Subject: Robot cleaner for private pools

Hello,

We sell pool equipment under our own brand and have it made under contract. Dealers keep asking us for a corded, tracked robot that cleans floor, walls and waterline in private pools up to 12 x 5 m and 4 m deep. We plan on 20,000 a year.

It runs from our existing poolside supply: 24 V DC, 7.5 A, with an 18 m floating cable, 10 mm thick, that has three cores (plus, minus, data). The robot is rated at 155 W and IP68. It should cross 12 m in no more than 90 seconds, steer to either side on command, and move at least 12 cubic metres of water an hour through a clean filter. It must hold back dirt down to 100 micron and carry 1 kg of wet debris. When the power goes off, that debris must stay in the robot.

Owners lift it out by hand, so please keep it under 9 kg drained, and within 470 x 470 mm on the floor and 320 mm high. It has to survive 200 N when lifted full of water, and 200 N when someone hauls it up by its cable, which they will. It must sink level and upright. It lives in chlorinated water and strong sun. Emptying must need no tools.

Our dealers do the repairs. They should be able to clear a jammed pump with a screwdriver, without opening any sealed electrics or taking off the tracks.

Our cost aim is 170 euros ex works for the robot alone, with tooling paid separately. We leave the processes and suppliers to you.

Regards,
Product management

The designer's answer:

**Holding a wall on 155 W**

The hard case is the wall. The robot must weigh little in water, press itself on, and climb. I aim for about 4.5 N of weight in water, an estimate for the tank to confirm. The filter pump can do the pressing if its outflow leaves through the top. At 15 m³/h through sixteen slots of 30 x 5 mm (2,400 mm² in all), the thrust is 1000 × 0.00417² / 0.0024 = about 7.2 N. To hold 4.5 N the tracks then need a friction of 0.62. At the brief's 12 m³/h the thrust is only 4.6 N and they would need 0.97, so the wall sets the pump, not the filter.

The pump motor is a bought 24 V, 115 W, 2,800 rpm type. Its 74 mm axial impeller runs in a 76 mm throat.

For steering I compare three layouts. A second pump for the side jets adds 0.9 kg of motor and a third shaft seal. A gearmotor for each track steers well, but adds some 0.6 kg, another shaft seal and another bridge on the board. The 170 euros can't spare either. So one gearmotor drives both tracks, and the pump's jet steers. A drum with one window sends the flow to the top or to either side. Even at 10 m³/h, the neck of a side outlet, about 34 x 32 mm, gives some 7 N if the jet doesn't spread in the wider mouth, 55 mm ahead of the middle of the tracks, or 0.39 N m. Turning the tracks on the floor takes about 0.8 × 4.5 N × 305 mm / 4 = 0.27 N m. But 7 N is also more than the 0.8 × 4.5 N = 3.6 N that the tracks grip sideways, so the robot slides as it turns. The push acts some 200 mm above the floor, so it tips the robot with about 1.4 N m, while the weight in water holds against it with only 4.5 N × 188 mm = 0.85 N m. The tank has to show whether drag and floats make up the rest and keep both tracks down; if they don't, the outlets must be lowered. The price is that a turn takes the jet off the wall, so turns belong on the floor.

The drum swings 90 degrees each way. Its 64 teeth on the servo's 20 ask for 180 × 3.2 = 576 degrees, so I buy a sealed servo with 600.

**One motor, two tracks**

The gearmotor turns at 110 rpm. A module 2 pinion of 14 teeth meshes with 54 teeth inside the right front wheel, which gives 28.5 rpm. The right track turns a roller across the tail, and that turns the left track. On a wall the tracks can't pull more than they grip. With a friction of 1 that is 7.2 N × 65.5 mm = 0.47 N m, plus 0.3 N m × 54 / 14 = 1.16 N m for the front brush. That is 1.6 N m at the wheel against 3.5 rated and 7 peak; the rest is for grit, the rear brush and bending the tracks.

The tooth force is 3.5 N m / 54 mm / cos 20° = 69 N, and 138 N at peak. On the end of the gearbox shaft it would load the gearbox bearings and the lip seal. A stainless hub therefore carries the acetal pinion and runs in an acetal bush in the body, right beside the teeth.

The same ring of teeth drives the front brush through a second 14-tooth gear, so its fin tips run at about 2.5 times the travel. The rear brush sits on the roller and runs only 1.2 times as fast as the travel, so it wipes more than it scrubs. Both brushes are soft TPE sleeves stretched on sawn PVC tube, and their fins press 0.4 mm on the floor. The tubes flood through slots in their end pieces. Shut, the air in the rear one alone would lift almost 4 N.

The tracks are endless TPU mouldings, 40 mm wide. I leave out a tensioner. Each track is moulded for a wheelbase 2.4 mm short and stretches by 0.5 % as the front wheel is pushed in; the wheel teeth have tapered noses for that.

**Dirt in, water out**

A bag under the body would mean turning over a wet robot to empty it. I put a basket under a rear-hinged lid instead. Water rises through a 160 x 28 mm slot and a soft valve into about 2 litres of room, then passes a coarse net and four panels of 70 micron cloth. Pleats 6 mm wide and 5 mm deep nearly double the cloth's area.

The valve is moulded shut and then slit with a knife over 160 mm, so its lips touch at rest. Lips moulded 1.6 mm apart would leave 166 x 1.6 mm, or some 265 mm², open until returning water shut them, and in still water fine dirt could sink out. The price is that the pump needs a little more suction to part them.

Four springs press the basket up against the lid with 66 N. A filter choked at 0.05 bar pulls it down with (16,700 − 5,500) mm² × 0.005 N/mm² = 56 N. The margin is thin, so stops catch the basket after 1.5 mm, and lips on the lid still overlap its rim.

**Keeping the motors dry and cool**

One sealed case holds both motors and the board, so it needs only two shaft seals; the servo outside it is bought sealed. At 4 m the lid carries 0.04 N/mm² × 230 × 95 mm = 870 N, which presses it onto its gasket; ribs stiffen it and 15 screws hold it. The case is glass-filled PP, which can't cool the pump motor. Its 27 W of loss through 4 mm of plastic over a 60 mm face would need a difference of some 125 K. In aluminium it is under 1 K. So each motor hangs on a die-cast flange whose other face is wet.

The supply, servo and lamp plugs are M12, each coded differently. The pool cable passes a grommet behind the handle. Its moulded anchor sits in a collar of the motor case, with a flange underneath that takes the pull, while a slack loop leads on to the plug.

**Shapes for 20,000 a year**

At this volume moulds pay for nearly every piece. The body, covers and wheels are ASA for the sun, with wet bearings in acetal. Walls lean for the mould. One side panel serves both sides. The handle is part of the nose. Of the 200 N, 166 N acts upward on shelves that hook under the body's flange; the forward 110 N goes into two 4.2 mm screws, 55 N each.

The gearmotor lies toward the right. A stainless weight of 0.31 kg in the left side and a foam block in the right level the robot, and two floats in the lid keep it upright.

**Assembly and repair**

The motor unit is built and leak-tested first, then dropped into the body and screwed from below. Pinion, nose and rear cover follow, then the pump parts from above, the brushes, the wheels, tracks and panels, and last the basket and lid. For a jammed pump the dealer opens the lid, lifts out the basket, and undoes 2 cover screws, 4 manifold screws, 4 cap screws and the impeller's own; on the way the side outlets unsnap and the servo is unplugged. Nose, tracks and sealed case stay shut.

**Where it stands**

- Size: met, about 415 x 421 x 288 mm against 470 x 470 x 320 mm.
- Mass: met, 7.5 kg against 9 kg.
- Power: not shown, as the sum comes within 1 W or so of the 155 W and rests on rated currents. It has to be measured as drawn and again after step 1, as the valve's shut lips and narrower slots can both load the pump motor more. The robot draws 6.4 A, or 154 W, of which the pump takes 4.8 A and the drive 0.9 A. With the drive at its 2 A limit the draw rises to 7.5 A, all that the supply has, or 180 W. The board must slow the pump at such moments, which the model doesn't show yet.
- Crossing 12 m: met. The cable's 0.42 ohm drops about 2.7 V, which slows the drive to some 98 rpm, or 10.4 m a minute: 69 seconds of the 90 allowed.
- Flow, walls, waterline and steering: to be tested after the two steps below, as both of them change the flow. The same voltage drop slows the pump, and wall grip has next to nothing to spare: if the flow falls with the voltage to 13.3 m³/h, the thrust is 5.7 N, and with a friction of 0.8 the jet holds some 4.55 N, less than 0.1 N more than the robot weighs in water, so almost none of it can rise above the waterline. As drawn, that target is missed.
- 100 micron: missed as drawn, and to be tested after step 2. The cloth is finer, but the space inside the covers is the pump's suction side and its joints have no seals. I estimate 800 mm² of gaps, which draw more unfiltered water as the cloth chokes.
- 1 kg of debris: to be tested. It fits only if it packs to more than about 0.5 kg a litre.
- Debris kept at power-off: to be tested. The knife takes nothing out of the valve, so its lips leave no gap at rest, but a leaf caught between them can still hold them open.
- Both 200 N pulls, IP68 at 4 m, and sinking level and upright: to be tested, the sinking after step 2.
- Sun and chlorine: to be tested. The springs, of 304 and 301 steel, can pit, but the motor flanges are at more risk: their A380 aluminium holds copper, and stainless screws touch it wherever the paint is hurt. As they seal the case, their coating and the screws' insulation must be settled first.
- Emptying without tools, and pump access: met. Latch, lid, basket and its door open by hand, and the pump comes free with 11 screws.
- 170 euros: not costed; quotes for parts and assembly are needed before release. The single drive motor, jet steering and shared side panel serve it; step 2 adds to it.

I accept two more trade-offs. The left track's drive passes through the right track, so a worn right track disables both. And with no tensioner, a stretched track is replaced, not adjusted.

Two steps come next. The model below has neither of them yet, and its release waits for both:

1. Narrow the slots of the top grille, so that the jet leaves faster. The tank has to show whether a width that reaches the waterline still leaves 12 m³/h and keeps to 155 W.
2. Put soft seals in the joints of the covers and between the intake and the basket's door, close the openings round the latch's hooks and the side panels' clips, and measure what still gets past the cloth. Leave the air under the covers a way out into the jet's duct, or it could keep the robot afloat.

design.py (build123d, millimetres) builds the pieces and their assembly, and ends with product, the parts list, where each made piece names the folder of its shop programs. Its other words: bodies: what moves as one, the first standing still; joins: how the copies of a body hold; joints: a tree, each at 0 in the pose drawn; after: joints that move first; holds_by: the pair that keeps a setting, or hand, or load; stops: copies that meet at the end of a range; couples: gears, screws, belts and cables; rolls: how it runs on the floor; cables: drawn only; order: each copy with the way it comes from, and how far; show: about six seconds of the product at work; comes_out: pulls right out; along: threaded on before the wire is fixed; limbs: a latch, tab or flap that bends as part of its piece; yearly: how many are made in a year; spec: the ratings, loads, sizes and flows of such a product; drives: what moves each axis; tools: tool points with their payload. Part 1 of 4:

FILE: design.py
"""Tracked pool cleaner with one drive motor and steering jets. x: to its left, y: rearward from the front axle, z: up."""

import functools
import math

from build123d import *


DRAFT = 1.0
DEEP_DRAFT = 0.6
SHUT_OFF = 3.5  # lean of faces on which steel shuts on steel
PLAY = 0.3  # between moulded faces that run or slide
PILOT = {2.9: 2.3, 3.5: 2.8, 4.2: 3.3}  # cored holes for thread-forming screws
CLEAR = {2.9: 3.3, 3.5: 3.9, 4.2: 4.6, 3: 3.4, 4: 4.5}
BOSS = {2.9: 6.2, 3.5: 7.4, 4.2: 8.6}

# Tracks and wheels
WHEELBASE = 305
FRONT_PITCH_R, FRONT_TEETH = 65.5, 40
REAR_PITCH_R, REAR_TEETH = 32.75, 20
TRACK_TEETH = 90
TRACK_X, TRACK_W, BELT, TREAD, TRACK_TOOTH = 170, 40, 3.5, 3.75, 4.25
FRONT_AXLE = (0, FRONT_PITCH_R + BELT / 2 + TREAD)
REAR_AXLE = (WHEELBASE, REAR_PITCH_R + BELT / 2 + TREAD)
TRACK_TILT = math.degrees(math.atan2(FRONT_PITCH_R - REAR_PITCH_R, WHEELBASE))
AXLE_SPAN = math.dist(FRONT_AXLE, REAR_AXLE)
TRACK_STRETCH = 2.4  # the track is moulded this much short of the wheelbase, and tightens as the front wheel is pushed in
WHEEL_X, WHEEL_W, WHEEL_FLANGE, TOOTH_NOSE = 168, 33, 2.5, 6
STUB_D, STUB_END, BUSHING_D, ROOT_R = 28, 196, 33, 1.5
SLEEVE_D, SLEEVE_END, REAR_JOURNAL, REAR_HEX, REAR_HEX_END = 30, 176, 24, 19, 192

# Gears inside the right front wheel
MODULE, RING_TEETH, PINION_TEETH, SHIFT = 2, 54, 14, 0.3
GEAR_SPAN = MODULE * (RING_TEETH - PINION_TEETH) / 2
PINION_ANGLE, BRUSH_ANGLE = 15, 228  # about the front axle, from rearward over the top
PINION_AXIS, BRUSH_AXIS = [(GEAR_SPAN * math.cos(math.radians(a)), FRONT_AXLE[1] + GEAR_SPAN * math.sin(math.radians(a))) for a in (PINION_ANGLE, BRUSH_ANGLE)]
GEAR_X, GEAR_W, GEAR_LEAD = 170, 13, 1.2
PINION_HUB, PINION_HEX, PINION_HEX_L, PINION_WEB, PINION_BUSH_D, PINION_BOSS = 14, 14, 8, 2.6, 18, 167

# Brushes
TUBE_D, TUBE_WALL, TUBE_KEY = 44, 2, 3
TUBE_VENT, TUBE_VENTS = (15, 20.6, -3, 3, 0.8), 4
SCRUB = 0.4
FRONT_BRUSH_L, FRONT_BRUSH_R, FRONT_FINS, FRONT_TABS = 268, BRUSH_AXIS[1] + SCRUB, 18, 17
REAR_BRUSH_L, REAR_BRUSH_R, REAR_FINS, REAR_TABS = 312, REAR_AXLE[1] + SCRUB, 18, 23
FIN_ROOT, FIN_TIP, FIN_SLIT, REAR_NOTCH = 2.3, 1.4, 1.2, 1.2  # between the rear teeth each slit opens into a notch, so much wider to each side
FRONT_BOW = 9  # degrees by which the rows of fins bow toward the middle
BRUSH_JOURNAL, BRUSH_BUSH_D, BRUSH_HEX, END_DISC_R, END_DISC_T = 20, 25, 13, 26, 4.6
# A holder is an arm on the inside of its wheel guard; places rearward and up from the brush's axis
HOLDER_X, HOLDER_SHAPE = 139, [(-16.5, -16.5, 16), (29, -16.5, 10), (29, 6, 10), (4, 49, 3), (-4, 49, 3), (-13, 32, 40), (-16.5, 10, 60)]
HOLDER_HOLE = (8, 29, 4.5, 12.5, 3.9)  # oval, in the arm's front: from and to in height, and from the holder's inner face
HOLDER_BOSSES = [(21, -4), (0, 26)]
HOLDER_SCREWS = [(BRUSH_AXIS[0] + u, BRUSH_AXIS[1] + v) for u, v in HOLDER_BOSSES]

# Side panels; places along the line of the axles
PANEL_X, PANEL_H, PANEL_WALL, PANEL_FRONT_R, PANEL_REAR_R = 204, 6.5, 2.4, 62.5, 29.75
PANEL_POSTS = [(84, -30), (84, 30), (232, -17), (232, 17)]
PANEL_CLIPS = (78, 246)
CHEVRON = [(96, -34), (134, -25, 20), (157, 0, 10), (134, 25, 20), (96, 34)]

# Tub
TUB_X, TUB_WALL, FLOOR, RIM, GUARD_R = 162.5, 3, 16, 155, 65.5
FLOOR_TOP, FLANGE = FLOOR + TUB_WALL, RIM - TUB_WALL
TUB_FRONT, TUB_SIDE, TUB_REAR = [(0, -54), (80, -47, 150), (125, -29, 60)], (4, 262), [(138, 298, 40), (80, 320, 100), (0, 325)]
TUB_FLANGE = [(0, 26), (163, 26), (168, 38, 10), (171, 75, 100), (172.3, 143), (0, 143)]  # inside the nose; behind it the flange follows the cheeks
TUB_PROFILE = [(-75, 170), (-75, 93), (-40, 84.5, 40), (19.3, 84.5, 44), (20.3, FLOOR, 8), (256.6, FLOOR, 8), (257.2, 58.2, 8), (350, 151), (350, 170)]
RIB_PITCH = 6.5
SLOT_Y, SLOT_L, SLOT_W, SLOT_TOP = 188, 160, 28, 50  # intake
POCKET, POCKET_X, PLATE_X = (115.3, 196.7, 19.5, 72), 136, 172  # for float and trim weight
TRIM, TRIM_WALL, TRIM_L = (80, 40, 7.5), 5, 36.5  # their section and length
PLATE_SCREWS = [(106, 49), (206, 49)]
SKIRT_Y, SKIRT_X = (158, 218), 108
SKIRT_PLUGS = [(x, y) for x in (-125, -75, -25, 25, 75, 125) for y in (SKIRT_Y[0] + 4, SKIRT_Y[1] - 4)]
SPRINGS = [(x, y) for x in (-92, 92) for y in (146, 231)]
SPRING_D, SPRING_WIRE, SPRING_FREE, STUD_D = 13.6, 1.2, 27.5, 10.6
FLAP_PLUGS, FLAP_AT = (-68, -34, 0, 34, 68), (292, 93)
SIDE_SCREWS = [(-168.5, 152), (168.5, 152)]
SHELF = (FLANGE - 4.5, FLANGE + 0.2)  # its faces at y = 0; they close in by their draft
SHELF_SEAT = [z + way * SIDE_SCREWS[0][1] * math.tan(math.radians(0.5)) for z, way in zip(SHELF, (1, -1))]
NOSE_SCREWS, NOSE_SEAT, NOSE_LUG = [(-144, 158), (144, 158)], 16, 3.2  # they take the forward pull of the handle
TAIL_POSTS, TAIL_POST_Z = [(-98, 296), (98, 296)], 128

# Skin: the left half of its control net, as arches from the middle of the nose to the middle of the tail
HULL = [
    [(3, -72, 92), (4, -58, 113), (5, -44, 134), (6, -30, 155), (7, -14, 179), (8, 4, 206), (8, 14, 221), (8, 18, 227), (6, 20, 230), (3, 22, 233), (0, 22, 233)],
    [(18, -72, 92), (30, -58, 113), (38, -44, 134), (43, -30, 155), (48, -14, 179), (53, 4, 206), (53, 18, 227), (50, 26, 239), (40, 24, 249), (21, 20, 254), (0, 19, 255)],
    [(38, -71, 92), (65, -52, 114), (78, -36, 131), (84, -23, 154), (96, -4, 179), (110, 21, 207), (110, 31, 230), (104, 18, 249), (87, 3, 264), (47, 3, 270), (0, 2, 270)],
    [(56, -69, 92), (81, -50, 115), (98, -37, 136), (110, -21, 159), (123, -3, 181), (133, 22, 209), (130, 30, 232), (117, 15, 256), (97, 2, 269), (49, 2, 276), (0, 0, 277)],
    [(68, -67, 92), (90, -49, 115), (107, -36, 137), (120, -18, 160), (132, -1, 181), (142, 24, 210), (138, 32, 234), (124, 17, 261), (103, 6, 274), (51, 6, 281), (0, 4, 283)],
    [(120, -48, 92), (129, -38, 111), (138, -23, 136), (141, -7, 158), (142, 10, 180), (145, 37, 210), (140, 41, 234), (126, 31, 261), (104, 21, 274), (52, 19, 281), (0, 17, 283)],
    [(150, -29, 92), (152, -25, 113), (152, -13, 136), (152, 1, 160), (147, 21, 181), (146, 50, 209), (142, 51, 234), (128, 44, 262), (106, 36, 275), (53, 35, 282), (0, 33, 284)],
    [(171, -3, 92), (170, -4, 121), (168, -1, 149), (161, 8, 165), (147, 31, 182), (146, 60, 209), (142, 62, 234), (128, 56, 262), (107, 52, 275), (55, 53, 281), (0, 53, 284)],
    [(183, 42, 92), (183, 43, 121), (181, 41, 143), (168, 45, 164), (150, 58, 180), (146, 77, 209), (143, 80, 234), (129, 81, 262), (108, 78, 276), (56, 79, 283), (0, 79, 284)],
    [(186, 106, 92), (186, 106, 121), (182, 106, 143), (171, 109, 165), (152, 113, 184), (147, 114, 209), (144, 113, 234), (131, 113, 262), (110, 113, 276), (56, 113, 284), (0, 113, 286)],
    [(189, 161, 92), (188, 161, 118), (184, 161, 142), (173, 160, 166), (155, 160, 190), (149, 159, 208), (145, 159, 232), (131, 159, 259), (108, 159, 275), (55, 159, 284), (0, 159, 286)],
    [(179, 210, 92), (178, 210, 120), (175, 210, 147), (164, 210, 175), (141, 210, 201), (136, 210, 216), (133, 210, 235), (121, 210, 258), (102, 210, 273), (52, 210, 283), (0, 210, 279)],
    [(171, 259, 92), (170, 259, 122), (169, 259, 151), (157, 260, 188), (134, 260, 213), (127, 260, 226), (124, 259, 241), (113, 259, 257), (95, 259, 269), (54, 259, 281), (0, 259, 272)],
    [(168, 302, 92), (167, 302, 125), (163, 302, 161), (150, 300, 197), (128, 299, 222), (122, 301, 234), (119, 302, 247), (108, 302, 260), (88, 301, 268), (57, 300, 276), (0, 300, 265)],
    [(142, 330, 92), (141, 329, 125), (138, 327, 160), (128, 323, 196), (112, 320, 220), (108, 320, 233), (104, 320, 245), (96, 320, 257), (81, 319, 266), (57, 318, 275), (0, 318, 262)],
    [(89, 345, 92), (88, 343, 124), (87, 340, 161), (82, 336, 195), (75, 331, 219), (71, 329, 229), (69, 328, 240), (63, 325, 251), (54, 324, 257), (34, 323, 262), (0, 323, 260)],
    [(46, 348, 92), (45, 344, 128), (44, 341, 155), (42, 338, 182), (39, 336, 200), (37, 334, 218), (35, 333, 227), (31, 332, 236), (26, 331, 245), (15, 331, 245), (0, 331, 245)],
    [(8, 348, 92), (8, 344, 128), (8, 341, 155), (8, 338, 182), (8, 337, 191), (8, 336, 200), (8, 335, 209), (7, 334, 218), (5, 333, 227), (3, 333, 227), (0, 333, 227)],
]
CREASE, HOLD, HOLD_Z = 2, (2.5, 9), 244  # the arch that bounds the nose's face; how near the skin keeps to it, below and above that height
APEX = len(HULL[0]) - 1  # an arch's place on the middle plane
# The lid shares these arches with the skin; its own ones run on past its tail, which cuts them off in two peaks
LID_SHARES = range(6, 11)
LID_ARCHES = [
    [(179, 210, 92), (178, 210, 120), (175, 210, 147), (164, 210, 175), (141, 210, 201), (136, 210, 216), (133, 210, 235), (120, 210, 257), (98, 210, 271), (45, 210, 281), (0, 210, 283)],
    [(171, 259, 92), (170, 259, 122), (169, 259, 151), (157, 259, 188), (134, 259, 213), (127, 259, 226), (124, 259, 241), (112, 259, 256), (88, 259, 269), (38, 259, 276), (0, 259, 278)],
    [(168, 302, 92), (167, 302, 125), (163, 302, 161), (150, 302, 197), (129, 302, 222), (123, 302, 233), (119, 302, 245), (107, 302, 257), (85, 302, 266), (42, 302, 272), (0, 302, 274)],
    [(150, 345, 92), (149, 345, 125), (145, 345, 161), (128, 345, 197), (106, 345, 222), (101, 345, 233), (98, 345, 244), (90, 345, 255), (75, 345, 262), (45, 345, 266), (0, 345, 268)],
]
LID_FOOT, LID_RIDGE = 4, (8.2, 9)  # places along an arch: where a shoulder begins, and its ridge, in front and at the grille
CROWN_SUNK, CROWN_RUN, FACET = 4.5, (105, 240), (0.02, 0.13)  # between the ridges the crown sinks so far over this stretch, while a facet inside each widens
LID_TAIL, TAIL_Z, TAIL_LEAN = [(0, 334), (76, 329.6, 180), (106, 320.5, 40), (160, 284)], 241, 18  # the tail's outline at that height
WALL, SKIN_GAP = 2.6, 0.2  # the covers meet closely, as the room inside them is the suction side of the pump
PROUD = WALL + SKIN_GAP  # the blue covers lie over the grey ones
SEAM_AT, SEAM_SLOPE, SEAM_GAP = (151, 204), 0.21, 0.15
NOSE_EDGE = [(-90, 102), (-38, 104.7, 22), (-18, 123, 40), (-3, 145.5, 22), (20, 147.5, 30), (52, 134.5, 50), (139, 118.5)]
CHEEK_EDGE = [(137, 184), (27, 164, 2), (23, 158.5, 2), (56, 138, 4), (136, 122.5, 12), (250, 140, 120), (292, 151, 60), (360, 151)]
LID_EDGE = [(127, 229), (104, 262, 70), (45, 305)]
LID_FRONT = [(0, 73), (60, 74, 300), (112, 88, 150), (160, 108)]
OUTLET = [(126, 228.5, 4), (151.5, 203.5, 4), (137, 184.5, 8), (56, 170.5, 6), (75, 226, 10)]
BEZEL = [(127.3, 228.6, 2), (153, 204.4, 1), (139, 185, 2), *OUTLET[3:]]
FENDER = [(-9, (149.5, 145.5), 2), (-2, (158.5, 150.5), 5), (8, (165, 155.5), 8), (22.5, (168.5, 159), 9)]  # crease over the front wheel: y, its ridge (x, z), and its reach
HAND_HOLE = [(0, 226), (105.5, 226, 2), (105.5, 251, 14), (72, 266.5, 90), (0, 271)]
HANDLE_BACK = [(0, 40), (60, 42, 200), (104.8, 48, 10), (105.7, 140), (0, 140)]
WINDOW = [(0, 156.5), (85, 154.5, 5), (67, 115.5, 16), (0, 115.5)]
WINDOW_FIELD, WINDOW_SUNK = [(0, 153.8), (80.6, 152, 3), (70.5, 130, 12), (0, 130)], 5
WINDOW_SCREWS, WINDOW_SEAT = [(-92, 142), (92, 142)], -17
LAMP_SCREWS, LAMP_SEAT = [(-22, 139), (22, 139)], -22
VENT_FRONT, VENT_END, VENT_X, VENT_SLOPE, VENT_SPREAD = (243, 273), 328, 33, 0.19, 0.07
VENT_SCREWS, DUCT_LEDGE = [(-18, 310), (18, 310)], 246
HINGE, HINGE_X, HINGE_PIN, LID_OPEN, LID_HEEL = (337.5, 247.5), 34.4, 4, 100, 2.1
HINGE_LUGS, KNUCKLE, KNUCKLE_R, HINGE_WALL = (-27, -9, 9, 27), 4, 6.5, 317
LID_FLOAT, LID_FLOAT_AT, LID_FLOAT_PEGS = (54, 70, 79), (83, 166), (-20, 20)
LATCH_GRIP = [(0, 55), (60, 57, 12), (78, 75.3), (0, 72.3)]
LATCH_CROWN, LATCH_LEDGE = [(0, 58.5), (57, 60.5, 12), (72, 74.9), (0, 72.2)], 3.5
HOOK_X, HOOK_Y, LEAF_SPAN = 48, 98, 16  # each hook hangs under the middle of an arm of the leaf, so that the lid's pull does not tilt the latch
LATCH_SCREWS, GRIP_SCREWS = [[(x, HOOK_Y + way * LEAF_SPAN / 2) for x in (-HOOK_X, HOOK_X)] for way in (1, -1)]
LATCH_SEAT, LATCH_PLATE, LEAF_T = 275, 2, 0.4
LEAF_PLAN = [(0, 76), (58, 76, 3), (58, 110.5, 3), (38, 110.5, 3), (38, 84, 3), (0, 84)]
DUCT_FLOOR, DUCT_SCREWS, DUCT_EAR = 184, [(-56, 123), (56, 123), (-63.5, 280), (63.5, 280)], 260
AIR_VENT, AIR_VENTS = 4, [(0, 155), (0, 222)]  # in the duct's floor; they let the air out of the basket
COVER_TOP, COVER_SCREWS, COVER_SEAT = 262, [(-92, 104), (92, 104)], 238
INLET_AT, INLET_SEAT, INLET_HOLE, INLET_WELL = (72, 53), 239, 20, 28  # the pool cable's plug and anchor pass the hole
POOL_CABLE, CABLE_TAIL = 10, 7  # its foamed jacket floats it, and ends in the anchor; a plain tail leads on to the plug
ANCHOR_AT, ANCHOR_D, ANCHOR_FLANGE, ANCHOR_TOP = (145, 56.5), 14, 19, 122

# Motor unit
CASE_PLAN = [(-109, 9, 4), (121, 9, 22), (121, 104, 22), (-109, 104, 14)]
CASE_PROFILE = [(-20, 130), (-20, 123), (25, 52, 10), (30, 30, 4), (130, 30), (130, 130)]
CASE_FLOOR, CASE_TOP, CASE_WALL, CASE_LID = 30, 114, 3, 118
CASE_LEGS = [(x, y) for x in (-92, 104) for y in (48, 92)]
CASE_SCREWS = [*((x, y) for x in (-60, -5, 50, 100) for y in (0.5, 112.5)), (-108, 0.5), (-108, 109), (129.5, 35), (129.5, 78), (-117.5, 80)]
NECK_PADS, PAD_UNDER = [(-117.5, PINION_AXIS[0] + y) for y in (-15.5, 15.5)], CASE_TOP - 7  # two more screws of the lid, over the neck
LID_SCREWS = [*CASE_SCREWS, *NECK_PADS]
FLANGE_T, FLANGE_HOLE, FLANGE_RING, CAST_DRAFT = 4, 3.6, 5, 3  # a motor's hole in the case and the bore of its O-ring are so much wider than the motor
FLANGE_RIM, GATE_PAD = 3.5, 0.4  # round the O-ring; a flat for trimming the gate stands out from it
GEARMOTOR_D, GEARMOTOR_L, GEARMOTOR_PCD, SHAFT_D, SHAFT_FLAT, DRIVE_SHAFT_END = 42, 92, 32, 8, 3, 157
DRIVE_FLAT_L = 15
NECK_X, NECK_BORE, NECK_SCREW_R, NECK_SCREW_ANGLES = 128, GEARMOTOR_D + FLANGE_HOLE, 32.5, (20, 140, 280)
PUMP_AXIS, PUMP_D, PUMP_L, PUMP_PCD, PUMP_SHAFT_END = (0, 68), 60, 76, 40, 168
PUMP_SCREW_R, PUMP_SCREW_ANGLES = 40.5, (45, 135, 225, 315)
SEAL_D, SEAL_W, MOTOR_PILOT = 19, 7, (25, 2)  # lip seal 8 x 19 x 7
BOARD_AT, BOARD_SIZE, BOARD_CORNER, BOARD_HOLES = (74, 66, 50), (78, 64), 4, [(x, y) for x in (-35, 31) for y in (-27, 25)]
SOCKETS = {"supply": (96, 82), "servo": (-92, 84), "lamp": (98, 28)}
CODINGS = {"supply": ("L", 1.2, (0, 100, 200)), "servo": ("A", 2, (0,)), "lamp": ("B", 1.2, (0, 150))}  # M12 to IEC 61076-2; width and angles of the keys
HEADERS = {"supply": (32, -4), "pump": (-32.5, 2), "drive": (-19, -26), "lamp": (16, -26), "servo": (-20, 27)}  # on the board

# Pump, diverter and ducts
CAP_Z, CAP_POSTS = 150, [(x, y) for x in (-48, 48) for y in (48, 102)]  # all screws of cap and manifold lie behind the handle
THROAT_D, THROAT_TOP, IMPELLER_Z, GUARD_BARS, VANES = 76, 180, 154, 20, 7
DRUM_Z, DRUM_R, DRUM_TOP, DRUM_TEETH, SERVO_TEETH, SERVO_MODULE = 165, 43, 230, 64, 20, 1.5
SERVO_AXIS = (-SERVO_MODULE * (DRUM_TEETH + SERVO_TEETH) / 2, PUMP_AXIS[1])
SERVO_SCREWS = [(SERVO_AXIS[0], SERVO_AXIS[1] + y) for y in (-14, 34)]
MANIFOLD_Z, ARM_TOP, ARM_END, ARM_Y, FLOOR_END = 184, 220, 118, (78, 116), 127.75
MANIFOLD_POSTS = [(-82, 54), (82, 54), (-58, 114), (58, 114)]
DRUM_PLAY, DUCT_GAP = 0.8, 0.25  # the drum's end play; the joint between manifold and lid duct
SPLINE_TEETH, SPLINE_D, SPLINE_ROOT = 25, 5.9, 5.3  # the 25T spline of a standard servo

# Filter
BASKET_X, BASKET_Y, BASKET_Z, BASKET_LEDGE, BASKET_TOP, COLLAR = 106, (131, 246), 42, 166, 182, 10
FILTER_Z, FILTER_LONG, FILTER_SHORT, FILTER_DEPTH = (64, 159), 180, 84, 8
FILTER_FIELDS, MULLION, PLEAT, PLEAT_DEPTH = {FILTER_LONG: 4, FILTER_SHORT: 3}, 2.6, 6, 5
BASKET_MID = sum(BASKET_Y) / 2
DOOR_Z, HANDLE_Z = BASKET_Z - 2.5, BASKET_LEDGE + 6
PIVOT_D, PIVOT_SHANK, PIVOT_JOURNAL, PIVOT_GRIP, DOOR_OPEN = 5, 4.2, 4.5, 4, 266
BASKET_DRAFT, BASKET_OUT = 0.52, 600
BASKET_LIP, BASKET_DROP = 4, 1.5  # the lid overlaps its rim by more than it can sink


def spot(axis, u, v, h):
    """The point at h along an axis; u and v are the other two coordinates in their order."""
    return Vector({"x": (h, u, v), "y": (u, h, v), "z": (u, v, h)}[axis])


def polar(r, angle, about=(0, 0)):
    return about[0] + r * math.cos(math.radians(angle)), about[1] + r * math.sin(math.radians(angle))


def rect(u0, u1, v0, v1, r=0):
    return [(u0, v0, r), (u1, v0, r), (u1, v1, r), (u0, v1, r)]


def hexagon(flats):
    return [polar(flats / math.sqrt(3), 60 * k) for k in range(6)]


def both(half):
    """A whole outline from the half that begins and ends on the middle plane."""
    flat = lambda end, near: [] if end[1] == near[1] else [(*end[:2], end[2] if len(end) > 2 else 400)]
    return [*flat(half[0], half[1]), *half[1:-1], *flat(half[-1], half[-2]), *((-p[0], *p[1:]) for p in half[-2:0:-1])]


def outline(corners, h=0, axis="z", grow=0):
    """A closed wire through corners (u, v) or (u, v, radius), moved outward by grow."""
    points = [Vector(*c[:2]) for c in corners]
    turn = math.copysign(1, sum(a.cross(b).Z for a, b in zip(points, points[1:] + points[:1])))
    runs = []
    for k, here in enumerate(points):
        come, go = (here - points[k - 1]).normalized(), (points[(k + 1) % len(points)] - here).normalized()
        bend = math.atan2(come.cross(go).Z, come.dot(go))
        out = Vector(come.Y + go.Y, -come.X - go.X).normalized() * turn
        here += out * (grow / math.cos(bend / 2))
        convex = math.copysign(1, bend * turn)
        if len(corners[k]) > 2 and corners[k][2] and abs(bend) > 1e-4:
            r = max(corners[k][2] + grow * convex, 0.2)
            reach = r * math.tan(abs(bend) / 2)
            run = [here - come * reach, here - out * (convex * r * (1 / math.cos(bend / 2) - 1)), here + go * reach]
        else:
            run = [here]
        runs.append([spot(axis, p.X, p.Y, h) for p in run])
    edges = []
    for run, following in zip(runs, runs[1:] + runs[:1]):
        edges += [Edge.make_three_point_arc(*run)] if len(run) > 1 else []
        edges.append(Edge.make_line(run[-1], following[0]))
    return Wire(edges)


def slope(length, draft):
    return abs(length) * math.tan(math.radians(draft))


def slab(corners, start, end, axis="z", draft=DRAFT, grow=0):
    """An outline extruded from start to end; it narrows on the way by its draft."""
    if not draft:
        return Solid.extrude(Face(outline(corners, start, axis, grow)), spot(axis, 0, 0, end - start))
    return Solid.make_loft([outline(corners, start, axis, grow), outline(corners, end, axis, grow - slope(end - start, draft))], ruled=True)


def across(corners, half=250, grow=0):
    """A side view (y, z) extruded right through the robot."""
    return slab(corners, -half, half, "x", 0, grow)


def block(x0, x1, y0, y1, z0, z1):
    return slab(rect(x0, x1, y0, y1), z0, z1, draft=0)


def post(at, d, start, end, axis="z", draft=DRAFT):
    """A round pin, d across at start."""
    base = Plane(spot(axis, *at, start), z_dir=spot(axis, 0, 0, end - start))
    if not draft:
        return Solid.make_cylinder(d / 2, abs(end - start), base)
    return Solid.make_cone(d / 2, d / 2 - slope(end - start, draft), abs(end - start), base)


def turned(profile, at=(0, 0), axis="z", grow=0):
    """A profile (radius, height) revolved about an axis."""
    solid = Solid.revolve(Face(outline(profile, 0, "y", grow)), 360, Axis.Z)
    return solid.moved(Plane(spot(axis, *at, 0), z_dir=spot(axis, 0, 0, 1)).location)


def ring(inner, outer, start, end, at=(0, 0), axis="z", draft=DRAFT):
    """A tube wall between two diameters, which thins from start to end."""
    lean = slope(end - start, draft)
    return turned([(inner / 2, start), (outer / 2, start), (outer / 2 - lean, end), (inner / 2 + lean, end)], at, axis)


def bosses(places, screw, top, root, axis="z"):
    return [post(at, BOSS[screw], top, root, axis, -0.55) for at in places]


def pilots(places, screw, top, floor, axis="z"):
    way, r = math.copysign(1, floor - top), PILOT[screw] / 2
    return [turned([(0, top - way), (r + 0.4, top - way), (r + 0.4, top), (r, top + 0.6 * way), (r - slope(floor - top, 0.55), floor), (0, floor)], at, axis) for at in places]


def holes(places, d, start, end, axis="z"):
    return [post(at, d, start, end, axis, 0) for at in places]


def mirrored(*solids):
    """The solids and their images on the other side of the robot."""
    return [*solids, *(s.mirror(Plane.YZ) for s in solids)]


def around(solid, count, first=0):
    return [solid.rotate(Axis.Z, first + 360 * k / count) for k in range(count)]


def cut(solids):
    add(solids, mode=Mode.SUBTRACT)


def trim(solid):
    add(solid, mode=Mode.INTERSECT)


def round_floor(room, top, r):
    """Rounds the edges under top, in which a room's floor meets its walls."""
    normals = lambda edge: [face.normal_at(edge @ 0.5) for face in room.faces() if edge in face.edges()]
    fillet([edge for edge in room.edges() if (edge @ 0.5).Z < top and Vector.get_angle(*normals(edge)) > 5], r)


def gear_outline(module, teeth, h, tip, root, thick, grow=0):
    """Involute teeth of 20 degrees, the first on +x; thick is their width on the pitch circle."""
    pitch = module * teeth / 2
    base, tip, root = pitch * math.cos(math.radians(20)), tip + grow, root + grow
    involute = lambda r: math.sqrt(max((r / base) ** 2 - 1, 0)) - math.acos(min(base / r, 1))
    half = lambda r: math.degrees((thick / 2 + grow) / pitch + involute(pitch) - involute(r))
    foot = max(root, base)
    flank = [(r, half(r)) for r in (foot, (2 * foot + tip) / 3, tip)]
    edges = []
    for k in range(teeth):
        at = lambda r, a: Vector(*polar(r, a + 360 * k / teeth), h)
        edges += [Edge.make_line(at(root, -half(foot)), at(foot, -half(foot)))] if root < base else []
        edges += [Edge.make_three_point_arc(*(at(r, -a) for r, a in flank)), Edge.make_line(at(tip, -half(tip)), at(tip, half(tip))), Edge.make_three_point_arc(*(at(r, a) for r, a in flank[::-1]))]
        edges += [Edge.make_line(at(foot, half(foot)), at(root, half(foot)))] if root < base else []
        edges.append(Edge.make_line(at(root, half(foot)), at(root, 360 / teeth - half(foot))))
    return Wire(edges)


def gear(module, teeth, start, end, shift=0, draft=0, inner=False):
    """A spur gear, or with inner the room that an inner gear leaves."""
    pitch = module * teeth / 2
    thick = module * (math.pi / 2 + 2 * shift * math.tan(math.radians(20)) + (0.06 if inner else -0.06))
    sizes = (pitch + module * (shift + (1.2 if inner else 1)), pitch + module * (shift - (0.85 if inner else 1.25)), thick)
    if not draft:
        return Solid.extrude(Face(gear_outline(module, teeth, start, *sizes)), (0, 0, end - start))
    return Solid.make_loft([gear_outline(module, teeth, start, *sizes), gear_outline(module, teeth, end, *sizes, -slope(end - start, draft))], ruled=True)


def blend(points, t):
    """The point at t on the cubic B-spline of these control points."""
    k = min(int(t), len(points) - 2)
    t -= k
    ghost = lambda a, b: [2 * p - q for p, q in zip(a, b)]
    four = [points[k - 1] if k else ghost(*points[:2]), points[k], points[k + 1], points[k + 2] if k + 2 < len(points) else ghost(*points[:-3:-1])]
    weights = ((1 - t) ** 3, 3 * t**3 - 6 * t * t + 4, -3 * t**3 + 3 * t * t + 3 * t + 1, t**3)
    return [sum(w * p[i] for w, p in zip(weights, four)) / 6 for i in range(3)]


def skin_arch(net, s, places):
    """Points of a skin with their normals, at these places along its arch s."""
    halves = [[blend(column, s + nudge) for column in zip(*net)] for nudge in (0, 0.01)]
    arch, behind = [half + [(-x, y, z) for x, y, z in half[-2::-1]] for half in halves]
    spots = [[Vector(blend(a, t + nudge)) for a, nudge in ((arch, 0), (behind, 0), (arch, 0.01))] for t in places]
    return [(p, (q - p).cross(r - p).normalized()) for p, q, r in spots]


@functools.cache
def hull_grid(steps=3):
    """The whole skin, arch by arch."""
    net = []
    for k, row in enumerate(HULL):
        near = lambda other: [[a + (b - a) * min(HOLD[p[2] > HOLD_Z] / math.dist(p, q), 0.4) for a, b in zip(p, q)] for p, q in zip(row, other)]
        net += [near(HULL[k - 1]), row, near(HULL[k + 1])] if k == CREASE else [row]
    places = [j / steps for j in range(2 * steps * APEX + 1)]
    return [skin_arch(net, i / steps, places) for i in range(steps * (len(net) - 1) + 1)]


@functools.cache
def hull(grow):
    """The body inside the skin, larger all round by grow."""
    sill = Vector(0, 0, HULL[0][0][2])
    rows = [[p + n * grow - sill for p, n in row] for row in hull_grid()]
    for row in rows:
        row[0].Z = row[-1].Z = 0
    for row in (rows[0], rows[-1]):
        foot, rise = Vector(row[0]), row[len(row) // 2] - row[0]
        for p in row:
            p.Y = foot.Y + (p.Z - foot.Z) * rise.Y / rise.Z
    skin = Face.make_surface_from_array_of_points(rows, tol=0.05, min_deg=3, max_deg=3)
    front, left, right, rear = skin.edges().sort_by(lambda e: (e @ 0).Y + (e @ 1).Y)
    sills = [Edge.make_line(e @ 0, e @ 1) for e in (front, rear)]
    return Solid(Shell([skin, Face(Wire([front, sills[0]])), Face(Wire([rear, sills[1]])), Face(Wire([left, sills[0], right, sills[1]]))])).translate(sill)


def lid_section(net, s, grow):
    """Across the lid: shoulder, the facet inside its ridge, the sunk crown, and their images."""
    spread = lambda start, end, count: [start + (end - start) * k / count for k in range(count + 1)]
    image = lambda points: [Vector(-p.X, p.Y, p.Z) for p in points[::-1]]
    y = skin_arch(net, s, [APEX])[0][0].Y
    run = min(max((y - CROWN_RUN[0]) / (CROWN_RUN[1] - CROWN_RUN[0]), 0), 1)
    sunk, ridge = CROWN_SUNK * run * run * (3 - 2 * run), LID_RIDGE[1] - (LID_RIDGE[1] - LID_RIDGE[0]) * (1 - run) ** 2
    facet = FACET[0] + (FACET[1] - FACET[0]) * sunk / CROWN_SUNK
    shoulder, crown = [[p + n * grow - Vector(0, 0, drop) for p, n in skin_arch(net, s, places)] for places, drop in ((spread(LID_FOOT, ridge, 16), 0), (spread(ridge + facet, APEX, 4), sunk))]
    if s in (0, len(net) - 1):
        shoulder, crown = [[Vector(p.X, y, p.Z) for p in points] for points in (shoulder, crown)]
    curves = [Edge.make_spline(points, parameters=list(range(len(points)))) for points in (shoulder, crown + image(crown[:-1]), image(shoulder))]
    return Wire([edge for curve, following in zip(curves, curves[1:] + curves[:1]) for edge in (curve, Edge.make_line(curve @ 1, following @ 0))])


@functools.cache
def lid_body(grow):
    """The body inside the lid, larger all round by grow."""
    net = [[(x, HULL[LID_SHARES[0]][APEX][1], z) for x, _, z in HULL[LID_SHARES[0]]], *(HULL[k] for k in LID_SHARES[1:]), *LID_ARCHES]
    plan = both([(0, 0), (LID_TAIL[-1][0], 0), *LID_TAIL[::-1]])
    rise = Vector(0, -slope(1, TAIL_LEAN), 1)
    tail = Solid.extrude(Face(outline(plan, TAIL_Z, grow=(grow - PROUD) / math.cos(math.radians(TAIL_LEAN)))).translate(rise * -70), rise * 130)
    return Solid.make_loft([lid_section(net, k / 2, grow) for k in range(2 * len(net) - 1)]).intersect(tail)[0]


def seam(y, lift=0):
    """A point (y, z) of the plane between lid and cheeks."""
    return y, SEAM_AT[1] + SEAM_SLOPE * (y - SEAM_AT[0]) + lift


# Covers. They are drawn where they sit on the robot.


def nose_side_view():
    return across([*NOSE_EDGE, (136, 180), (112, 200), (112, 222), (129.5, 226.5), (127, 231), (104, 268), (104, 300), (-90, 300)])


def hand_hole(grow=0, end=70):
    return slab(both(HAND_HOLE), -4, end, "y", DEEP_DRAFT, grow)


def handle_back(grow=0):
    return slab(both(HANDLE_BACK), HAND_HOLE[0][1] + 0.5, 300, draft=0, grow=grow)


def fender():
    sections = [[(x, z), (x - reach - 2, z + 0.55 * reach), (x - reach - 2, z - 1.4 * reach), (x + 0.1 * reach, z - 1.4 * reach)] for _, (x, z), reach in FENDER]
    return Solid.make_loft([outline(section, y, "y") for section, (y, *_) in zip(sections, FENDER)])


def make_nose():
    screw_x, screw_y = SIDE_SCREWS[1]
    shelf = slab(rect(TUB_X + 0.4, 195, *SHELF), 0, 170, "y", 0.5)  # under the tub's flange
    with BuildPart() as room:
        add(hull(-WALL))
        cut(slab(both([(0, 226), (109, 226, 3), (109, 253, 16), (73, 269.7, 90), (0, 274.2)]), -4, 56, "y", 1.6, -0.7))  # lining of the handle
        cut([slab(rect(x - 1.1, x + 1.1, 262, 290), -4, 60, "y", DEEP_DRAFT) for x in (-66, -22, 22, 66)])  # ribs in the handle
        cut(mirrored(slab(rect(104.8, 107.6, 232, 290), -4, 72, "y", 0.5)))  # walls beside the pump cover
        cut(mirrored(shelf))
        cut([*bosses(WINDOW_SCREWS, 2.9, WINDOW_SEAT, -45, "y"), *bosses(NOSE_SCREWS, 4.2, NOSE_SEAT, -15, "y")])
    with BuildPart() as nose:
        add([hull(0), *mirrored(fender())])
        trim(nose_side_view())
        cut(room.part)
        add(mirrored(*shelf.intersect(slab([(TUB_X, 130), (175, 130), (174, 159, 4), (TUB_X, 159)], 140, 160, draft=0))))
        cut([hand_hole(), slab(both(WINDOW), -80, 0, "y", 0), across(OUTLET, grow=-2.1).cut(block(-120, 120, 0, 200, 100, 300))])
        cut([handle_back(), *pilots(NOSE_SCREWS, 4.2, NOSE_SEAT, NOSE_SEAT - 15.5, "y")])
        cut([*pilots(WINDOW_SCREWS, 2.9, WINDOW_SEAT, WINDOW_SEAT - 11, "y"), *mirrored(slab([(screw_x - 2, screw_y - 2, 1.9), (190, screw_y - 2.4), (190, screw_y + 2.4), (screw_x - 2, screw_y + 2, 1.9)], 140, 160, draft=0))])
    return nose.part


def window_prism():
    return slab(both(WINDOW), WINDOW_SEAT + 2.4, -80, "y", DEEP_DRAFT, -0.1)


def window_field(grow, skin):
    """The hollow in the window's bezel, larger by grow, down to so far under the sunk skin."""
    return slab(both(WINDOW_FIELD), -10, -70, "y", -DEEP_DRAFT, grow).cut(hull(skin).translate((0, WINDOW_SUNK, 0)))


def make_window():
    with BuildPart() as window:
        add(window_prism())
        trim(hull(0))
        with BuildPart(mode=Mode.SUBTRACT):
            add(hull(-WALL))
            cut([window_field(3.4, -WALL), *bosses(LAMP_SCREWS, 2.9, LAMP_SEAT, -50, "y")])
            cut(mirrored(slab([(74.5, 136), (90, 136), (90, 148), (79.9, 148)], WINDOW_SEAT + 2.4, -45, "y", -DEEP_DRAFT)))  # legs of the ears
        cut(window_field(0, 0))
        add(mirrored(slab([(74.5, 136), (98, 136, 5), (98, 148, 5), (79.9, 148)], WINDOW_SEAT, WINDOW_SEAT + 2.4, "y", 0)))  # ears
        cut([*holes(WINDOW_SCREWS, CLEAR[2.9], WINDOW_SEAT - 1, 0, "y"), *pilots(LAMP_SCREWS, 2.9, LAMP_SEAT, LAMP_SEAT - 9.5, "y")])
    return window.part


def cheek_side_view():
    return across([seam(153), (139, 185), *CHEEK_EDGE[1:], seam(360)])


DECK = [(0, 100), (139, 100), (138, 165, 60), (117, 262, 60), (112, 284, 4), (86, 284, 6), (86, 300, 8), (0, 300)]


def knuckle(profile, x):
    """One leaf of the lid's hinge."""
    return slab(profile, x - KNUCKLE / 2, x + KNUCKLE / 2, "x", 0)


def make_cheeks():
    (y, z), r = HINGE, KNUCKLE_R
    bevel = r * math.tan(math.radians(22.5))
    ear = [(y - bevel - 15.8, z + r - 15.8), (y - bevel, z + r, r - 0.1), (y + r, z + r, r - 0.1), (y + r, z - bevel, r - 0.1), (y + r - 10.5, z - bevel - 10.5)]
    with BuildPart() as room:
        add(hull(PROUD - WALL))
        cut(across([seam(160, -WALL), seam(360, -WALL), (360, 300), (160, 300)]))  # deck round the filter bay
        cut(bosses(SIDE_SCREWS, 3.5, RIM, 180))
        gussets = [slab(rect(x - 1.3, x + 1.3, 298, 350), 242, 166, draft=0.55) for x in HINGE_LUGS]
        cut([gusset.cut(across([(302, 250), (302.5, 228), (342, 165), (290, 165), (290, 250)])) for gusset in gussets])  # under the hinge
    with BuildPart() as cheeks:
        add(hull(PROUD))
        trim(cheek_side_view())
        add([knuckle(ear, x + way * (KNUCKLE + PLAY)) for x in HINGE_LUGS for way in (1, -1)])
        add([block(x - KNUCKLE / 2 - 1, x + KNUCKLE / 2 + 1, y - 5, y - LID_HEEL, z - 11.5, z - 6) for x in HINGE_LUGS])  # stops of the lid
        cut([post(HINGE, 2 * (r + PLAY), x - KNUCKLE / 2 - PLAY, x + KNUCKLE / 2 + PLAY, "x", 0) for x in HINGE_LUGS])
        cut(room.part)
        cut(slab(both(DECK), 196, 260, draft=0).cut(block(-200, 200, 0, 158, 0, 300)))
        add([post(at, 14.4, TAIL_POST_Z, 250, draft=-0.5).cut(across([seam(280, -1), seam(320, -1), (320, 260), (280, 260)])) for at in TAIL_POSTS])
        cut([post(at, 9.6, TAIL_POST_Z + 3, 250, draft=-0.5) for at in TAIL_POSTS])
        cut([*holes(TAIL_POSTS, CLEAR[4.2], 120, 140), *pilots(SIDE_SCREWS, 3.5, RIM, RIM + 15.5), *holes([HINGE], HINGE_PIN + 0.05, -60, 60, "x")])
    return cheeks.part


def vent_floor(y, lift=0):
    return y, VENT_FRONT[1] - VENT_SLOPE * (y - VENT_FRONT[0]) + lift


def vent_trough(grow=0):
    """The sunk field of the top grille: a sloping floor between flaring sides."""
    front, rear, rise = VENT_FRONT[0] + 4 - grow, 345, 30
    corner = lambda y, lift: (VENT_X + VENT_SPREAD * (y - VENT_FRONT[0]) + grow + lift, *vent_floor(y, lift - grow))
    floor, top = [[corner(y, lift) for y in (front - lift, rear)] for lift in (0, rise)]
    trough = Solid.make_loft([Wire.make_polygon([*side, *((-x, y, z) for x, y, z in side[::-1])]) for side in (floor, top)], ruled=True)
    return trough.intersect(slab(rect(-90, 90, VENT_FRONT[0] + 2 - grow, 360), 240, 320, draft=-SHUT_OFF))[0]


def lid_side_view():
    return across([seam(153, SEAM_GAP), seam(360, SEAM_GAP), (360, 305), *LID_EDGE[::-1]])


DUCT_MOUTH = 118.6


def make_lid():
    with BuildPart() as room:
        add(lid_body(PROUD - WALL))
        cut([*bosses(DUCT_SCREWS, 3.5, DUCT_EAR, 295), *bosses(LATCH_SCREWS, 2.9, LATCH_SEAT, 295)])
        cut(slab(rect(-47.1, 47.1, DUCT_MOUTH, DUCT_MOUTH + 1.7), 250, 295, draft=-0.5))  # closes the duct over the manifold's mouth
    with BuildPart() as lid:
        add(lid_body(PROUD))
        trim(lid_side_view())
        trim(slab(both([*LID_FRONT, (160, 370), (0, 370)]), 190, 310, draft=0))
        cut(room.part)
        cut(vent_trough(2.2))
        cut(block(-HINGE_X, HINGE_X, HINGE_WALL - 2, 350, 235, 262))  # for the hinge
        cut([*pilots(DUCT_SCREWS[:2], 3.5, DUCT_EAR, 283), *pilots(DUCT_SCREWS[2:], 3.5, DUCT_EAR, 271.2), *pilots(LATCH_SCREWS, 2.9, LATCH_SEAT, 284.4)])
    return lid.part


def make_top_grille():
    slots = [VENT_FRONT[0] + 6 + 7.2 * k for k in range(8)]
    with BuildPart() as grille:
        add(vent_trough(2.1))
        with BuildPart(mode=Mode.SUBTRACT):
            add(vent_trough(0))
            cut([s.cut(vent_trough(-1.4).translate((0, 0, -1.4))) for s in (block(-70, 70, y + 5.3, y + 7.1, 250, 300) for y in slots)])  # ribs up its sides
        trim(lid_body(PROUD))
        cut(block(-70, 70, VENT_END, 350, 240, 280))
        add(bosses(VENT_SCREWS, 3.5, DUCT_LEDGE, vent_floor(VENT_SCREWS[0][1], -1.1)[1]))
        cut(mirrored(*(slab(rect(1, VENT_X - 2, y, y + 5), 290, 250, draft=0) for y in slots)))
        cut(pilots(VENT_SCREWS, 3.5, DUCT_LEDGE, DUCT_LEDGE + 12))
    return grille.part


DUCT_PROFILE = [(128, DUCT_FLOOR), (256, DUCT_FLOOR, 12), (294, DUCT_LEDGE - 2.5, 6), (345, DUCT_LEDGE - 2.5), (345, 300), (DUCT_MOUTH, 300), (DUCT_MOUTH, 215.2, 216)]  # its mouth curves about the hinge
DUCT_PLAN = [(-46.5, 110), (46.5, 110), (58, 350), (-58, 350)]


def duct_hinge():
    """Lugs with the heels that stop the lid, the vanes that stiffen them, and the wall that shuts the duct round them."""
    y, wall, under = HINGE[0], HINGE_WALL, lambda at: vent_floor(at, -2.5)
    heel = [polar(reach, LID_OPEN - 90, polar(LID_HEEL, LID_OPEN + 180, HINGE)) for reach in (0, 10.5)]
    neck = [seam(wall + 1, 0.6), seam(y - 3, 0.6), *heel, (*polar(4, LID_OPEN, heel[1]), 1.5), polar(KNUCKLE_R - 0.1, 80, HINGE), under(y - 4), under(wall + 1)]
    vane = across([(250, 180), (wall + 1, 180), under(wall + 1), (*under(288), 10), (251, 200, 6)]).intersect(across(DUCT_PROFILE, grow=-1.2))[0]
    with BuildPart() as pocket:
        add([slab(rect(-HINGE_X - 2.6, HINGE_X + 2.6, wall, 345), DUCT_LEDGE - 1, end, draft=draft) for end, draft in ((260, 0.55), (235, 0))])
        trim(across([seam(wall - 1, 0.6), seam(346, 0.6), under(346), under(wall - 1)]))
        trim(lid_body(0))
    lugs = [solid for x in HINGE_LUGS for solid in (knuckle(neck, x), post(HINGE, 2 * KNUCKLE_R, x - KNUCKLE / 2, x + KNUCKLE / 2, "x", 0))]
    vanes = [solid for x in HINGE_LUGS for solid in slab(rect(x - 1.85, x + 1.85, 240, 330), DUCT_FLOOR, 266, draft=0.55).intersect(vane)]
    return pocket.part, lugs, vanes


def basket_lips():
    """They overlap the basket's rim, so that it stays shut if a choked filter draws it down onto its stops."""
    x, front, rear = BASKET_X - COLLAR + 0.4, BASKET_Y[0] + COLLAR - 0.4, BASKET_Y[1] - COLLAR
    low, inside = DUCT_FLOOR - BASKET_LIP, rear - 2.7 - NET_WALL - 0.5
    with BuildPart() as lips:
        add(slab(rect(-x - 2, x + 2, front - 2, rear + 10, 6), DUCT_FLOOR + 1, low))
        cut([slab(rect(-x, x, front, rear + 20, 4), DUCT_FLOOR + 1, low - 1, draft=-6, grow=-0.1), block(-120, 120, rear, 300, 170, 190)])
        add(slab(rect(9 - x, x - 9, inside - 2, inside), DUCT_FLOOR + 1, low, draft=5))
    return lips.solids()


def make_lid_duct():
    """The lid's inner half: it shuts the basket, leads the rear jet to the grille and carries the hinge."""
    pocket, lugs, vanes = duct_hinge()
    with BuildPart() as duct:
        add(slab(DUCT_PLAN, DUCT_FLOOR - 1, 290, draft=0.55, grow=3.6))
        add(mirrored(*(slab([(46, DUCT_EAR), (x - 4.5, DUCT_EAR), (x - 5.2, DUCT_FLOOR), (46, DUCT_FLOOR)], y - 5, y + 5, "y", 0) for x, y in DUCT_SCREWS[1::2])))
        trim(across(DUCT_PROFILE))
        with BuildPart(mode=Mode.INTERSECT):
            add([lid_body(0), block(-80, 80, 100, HINGE_WALL - 10, DUCT_FLOOR - 5, TAIL_Z)])
        add(slab(rect(-BASKET_X + 4, BASKET_X - 4, 128, 248, 6), DUCT_FLOOR, DUCT_FLOOR + 2.5, draft=0))
        add(mirrored(*(slab([(46, y - 5), (x + 5, y - 5, 4.5), (x + 5, y + 5, 4.5), (46, y + 5)], DUCT_EAR - 2.5, DUCT_EAR, draft=0) for x, y in DUCT_SCREWS[1::2])))
        with BuildPart(mode=Mode.SUBTRACT) as channel:
            add(slab(DUCT_PLAN, 290, DUCT_FLOOR, draft=0.55, grow=1))
            trim(across([(100, DUCT_FLOOR), *DUCT_PROFILE[1:3], (360, DUCT_LEDGE - 2.5), (360, 310), (100, 310)], grow=-2.5))
            round_floor(channel.part, DUCT_LEDGE + 1, ROOT_R)
        add([pocket, *basket_lips()])
        cut(slab(rect(-HINGE_X - 0.2, HINGE_X + 0.2, HINGE_WALL + 2.4, 350), 234, 262, draft=-0.55))
        add([*lugs, *vanes, *mirrored(*(post((LID_FLOAT_AT[0], LID_FLOAT_AT[1] + y), 4.4, DUCT_FLOOR + 2, DUCT_FLOOR + 14) for y in LID_FLOAT_PEGS))])
        cut([*holes(DUCT_SCREWS, CLEAR[3.5], DUCT_EAR - 3, DUCT_EAR + 1), *holes(VENT_SCREWS, CLEAR[3.5], DUCT_LEDGE - 3, DUCT_LEDGE + 1), *holes([HINGE], HINGE_PIN + 0.25, -HINGE_X, HINGE_X, "x")])
        cut(holes(AIR_VENTS, AIR_VENT, DUCT_FLOOR - 1, DUCT_FLOOR + 3))
    return duct.part


def make_lid_float():
    """Buoyancy high up, so that the robot sinks upright."""
    wide, long, high = LID_FLOAT
    with BuildPart() as lump:
        add(slab(rect(-wide / 2, wide / 2, -long / 2, long / 2, 5), 0, high))
        cut([post((0, y), 3.8, 0, 12) for y in LID_FLOAT_PEGS])
    return lump.part


LEAF_Z = LATCH_SEAT - LEAF_T
LATCH_PIVOT, LATCH_LIFT = (HOOK_Y, LEAF_Z + LEAF_T / 2), 10.5

def make_latch():
    """Lifting the strip bends its leaf spring and swings both hooks forward, out of the pump cover."""
    low, grip, screw_y = LEAF_Z - LATCH_PLATE, both(LATCH_CROWN), GRIP_SCREWS[0][1]
    with BuildPart() as latch:
        add([slab(grip, low, 290, draft=12), slab(both(LATCH_GRIP), low, low + LATCH_LEDGE, draft=12)])
        trim(hull(PROUD - WALL))
        add(slab(rect(-HOOK_X - 6, HOOK_X + 6, 71, screw_y + 4), low, LEAF_Z, draft=0))
        with BuildPart(mode=Mode.SUBTRACT):
            add(slab(grip, low - 1, 289, draft=12, grow=-2.2))
            trim(hull(-WALL))
        catch = COVER_TOP - WALL - 0.1
        hook = [(85, low), (HOOK_Y - 2.8, low), (HOOK_Y - 2.4, catch - 7), (HOOK_Y - 1, catch - 7), (HOOK_Y + 2.3, catch - 1.2), (HOOK_Y + 2.3, catch - 0.4), (HOOK_Y, catch), (HOOK_Y - 0.2, LEAF_Z), (85, LEAF_Z)]
        add(mirrored(*slab(hook, HOOK_X - 5, HOOK_X + 5, "x", 0).intersect(slab(rect(HOOK_X - 5, HOOK_X + 5, 70, 110), LEAF_Z, catch - 8))))
        add(bosses(GRIP_SCREWS, 2.9, LEAF_Z - 11.5, low + 1))
        add(mirrored(slab(rect(HOOK_X - 1, HOOK_X + 1, screw_y, HOOK_Y - 2), low + 1, LEAF_Z - 11, draft=0.55)))  # webs from the bosses to the hooks
        cut(pilots(GRIP_SCREWS, 2.9, LEAF_Z, LEAF_Z - 10))
    return latch.part


def make_latch_spring():
    """A flat leaf on the latch, whose two arms reach back to the lid's bosses."""
    with BuildPart() as leaf:
        add(slab(both(LEAF_PLAN), 0, LEAF_T, draft=0))
        cut(holes([*LATCH_SCREWS, *GRIP_SCREWS], CLEAR[2.9], -1, 2))
    return leaf.part


def cover_slope(grow):
    """The pump cover's sweep: it carries on the nose's face and passes under the handle."""
    centre, foot = 718, HAND_HOLE[0][1]
    profile = [(11.5, foot - 6), (29, 239.5, 25), (52, 246, 25), (74, COVER_TOP, 25), (140, COVER_TOP), (140, foot - 6)]
    face = Face(outline(profile, 0, "x", grow)).rotate(Axis((0, centre, 0), (0, 0, 1)), -12)
    return Solid.revolve(face, 24, Axis((0, centre, 0), (0, 0, 1)))


def cover_pads(grow):
    foot, crown = [(76, 58, 12), (130, 58), (130, 140), (76, 140)], [(82, 70, 8), (130, 70), (130, 140), (82, 140)]
    return mirrored(Solid.make_loft([outline(foot, 240, grow=grow), outline(crown, 290, grow=grow)], ruled=True))


def cover_room(wall):
    with BuildPart() as room:
        add(cover_pads(-wall))
        trim(hull(-wall))
        add(cover_slope(-wall))
        trim(slab([(-104.3, 0), (104.3, 0), (105.3, 135), (-105.3, 135)], 218, 300, draft=DEEP_DRAFT, grow=-wall))
    return room.part


COVER_FOOT, COVER_END = HAND_HOLE[0][1] + 0.6, 115


def cover_ends():
    """Its rear edge leans under the bulkhead, as the mould shuts on it."""
    return across([(0, COVER_FOOT), (COVER_END + slope(290 - COVER_FOOT, SHUT_OFF), COVER_FOOT), (COVER_END, 290), (0, 290)])


def make_pump_cover():
    with BuildPart() as bulkhead:  # shuts the gap under the lid, or the pump would draw unfiltered water through it
        add(slab(rect(-86, 86, COVER_END - 2.3, COVER_END - 0.1), COVER_TOP - 1, 290, draft=0.55))
        trim(hull(0))
    with BuildPart() as cover:
        add([cover_room(0), bulkhead.part])
        trim(cover_ends())
        with BuildPart(mode=Mode.SUBTRACT):
            add(cover_room(WALL))
            cut([post(at, 13, COVER_SEAT, 290, draft=-DRAFT) for at in COVER_SCREWS])
            cut(post(INLET_AT, INLET_WELL + 4.6, INLET_SEAT - WALL, 280, draft=-DRAFT))
        cut([*(post(at, 8.4, COVER_SEAT + WALL, 290, draft=-DRAFT) for at in COVER_SCREWS), post(INLET_AT, INLET_WELL, INLET_SEAT, 280, draft=-DRAFT)])
        cut([*holes(COVER_SCREWS, CLEAR[3.5], COVER_SEAT - 1, COVER_SEAT + 4), *holes([INLET_AT], INLET_HOLE, INLET_SEAT - 4, INLET_SEAT + 1)])
        cut(mirrored(block(HOOK_X - 5.4, HOOK_X + 5.4, HOOK_Y - 7, HOOK_Y + 0.2, 250, 270)))
    return cover.part


SPIGOT = [(ARM_Y[1] - 0.4, ARM_TOP - 0.1, 3), (ARM_Y[1], 206, 60), (ARM_Y[1], 194, 60), (ARM_Y[1] - 0.4, MANIFOLD_Z + 0.1, 3), (ARM_Y[0], MANIFOLD_Z + 0.1, 3), (ARM_Y[0], ARM_TOP - 0.1, 3)]
MOUTH = [*OUTLET[:3], (114, 180, 60), *OUTLET[3:]]
SPIGOT_END, BARB_X, BARB_Y, BARB_H = ARM_END - 13.5, ARM_END - 10, sum(ARM_Y) / 2, 1.2


def outlet_funnel(wall):
    """Spigot, funnel and mouth of a side outlet, less a wall."""
    neck, mouth = ARM_END + 0.5 + wall, 139 + wall
    with BuildPart() as funnel:
        add(slab(SPIGOT, neck, SPIGOT_END - wall, "x", DEEP_DRAFT, -wall))
        add(Solid.make_loft([outline(SPIGOT, neck, "x", -wall), outline(MOUTH, mouth, "x", -3.1 - wall * 0.9)], ruled=True))
        add(slab(MOUTH, mouth, 175, "x", -DEEP_DRAFT, -3.1 - wall * 0.9))
    return funnel.part


def make_left_outlet():
    with BuildPart() as outlet:
        add(slab(BEZEL, 130, 175, "x", 0, -0.3))
        cut(hull(PROUD - WALL))
        add(outlet_funnel(0))
        trim(hull(PROUD))
        cut(outlet_funnel(2))
        add(slab([(BARB_X - 3.3, ARM_TOP - 1), (BARB_X, ARM_TOP - 1), (BARB_X, ARM_TOP + BARB_H), (BARB_X - 0.5, ARM_TOP + BARB_H), (BARB_X - 3.3, ARM_TOP - 0.4)], BARB_Y - 4, BARB_Y + 4, "y", 0))
        cut([block(SPIGOT_END - 1, ARM_END + 0.4, BARB_Y + y - 0.7, BARB_Y + y + 0.7, ARM_TOP - 4, ARM_TOP + 1) for y in (-5.5, 5.5)])
    return outlet.part


def make_right_outlet():
    with BuildPart() as outlet:
        add(make_left_outlet().mirror(Plane.YZ))
    return outlet.part


# Tub


def tub_plan(side):
    return both([*TUB_FRONT, (side, TUB_SIDE[0], 8), (side, TUB_SIDE[1], 12), *TUB_REAR])


def tub_room(grow=0):
    with BuildPart() as room:
        add(slab(tub_plan(TUB_X + 0.6), RIM + 5, FLOOR - 5, draft=DEEP_DRAFT, grow=grow - TUB_WALL))
        trim(across(TUB_PROFILE, grow=grow - TUB_WALL))
        round_floor(room.part, RIM, ROOT_R + grow)
    return room.part


def guard_inside(z):
    """The inner face of wheel guards and forks leans by its draft."""
    return TUB_X - 2.2 - (z - 4) * slope(1, 0.52)


def on_panel(along, up):
    """A place on the side panel as (y, z)."""
    return polar(up, 90 - TRACK_TILT, polar(along, -TRACK_TILT, FRONT_AXLE))


def intake(grow):
    return rect(-SLOT_L / 2 - grow, SLOT_L / 2 + grow, SLOT_Y - SLOT_W / 2 - grow, SLOT_Y + SLOT_W / 2 + grow, 3 + grow)


def pocket_void(grow=0):
    return slab(rect(*POCKET, 1), TUB_X + 1, POCKET_X - grow, "x", DRAFT, grow)


def tub_flange():
    """It reaches to the covers all round, as the room inside them is the pump's suction side."""
    rim = hull(0).intersect(Face.make_rect(400, 220, Plane((0, TUB_FLANGE[-1][1] + 109.9, RIM)))).faces()[0]
    return [slab(both(TUB_FLANGE), FLANGE, RIM, draft=0), Solid.extrude(rim, (0, 0, FLANGE - RIM))]


def under_nose():
    """The room for the tub's walls: in front they rise until they meet the nose."""
    with BuildPart() as room:
        add([hull(-WALL - SKIN_GAP), block(-200, 200, -80, 360, 0, 100), block(-200, 200, 30, 360, 0, 200)])
        trim(block(-190, 190, -78, 350, 1, RIM))
    return room.part


def nose_lug():
    """A rib up the side wall, with a notch for the screw that draws the nose back."""
    (x, z), r = NOSE_SCREWS[1], CLEAR[4.2] / 2
    with BuildPart() as lug:
        add(slab(rect(x - 6, 170, NOSE_SEAT, NOSE_SEAT + NOSE_LUG), z + 7, FLOOR, draft=-0.5, grow=-slope(7, 0.5)))
        trim(slab([(x - 10, 0), (TUB_X - 2, 0), (TUB_X - 2, RIM), (x + 7, z + 7), (x - 10, z + 7)], 0, 30, "y", 0))
        trim(across(TUB_PROFILE, grow=-1))
        cut(slab([(x - r, z - r, r - 0.1), (x + r, z - r, r - 0.1), (x + r + 0.1, z + 8), (x - r - 0.1, z + 8)], 0, 30, "y", 0))
    return lug.part


def root_radius(at, d):
    """Rounds the foot of a stub that carries a wheel, on the tub's side."""
    r, foot, far = d / 2 - 0.05, TUB_X - 0.03, ROOT_R + 0.1
    return turned([(r - 1, foot - 1), (r + far, foot - 1), (r + far, foot), (r, foot, ROOT_R), (r, foot + far), (r - 1, foot + far)], at, "x")
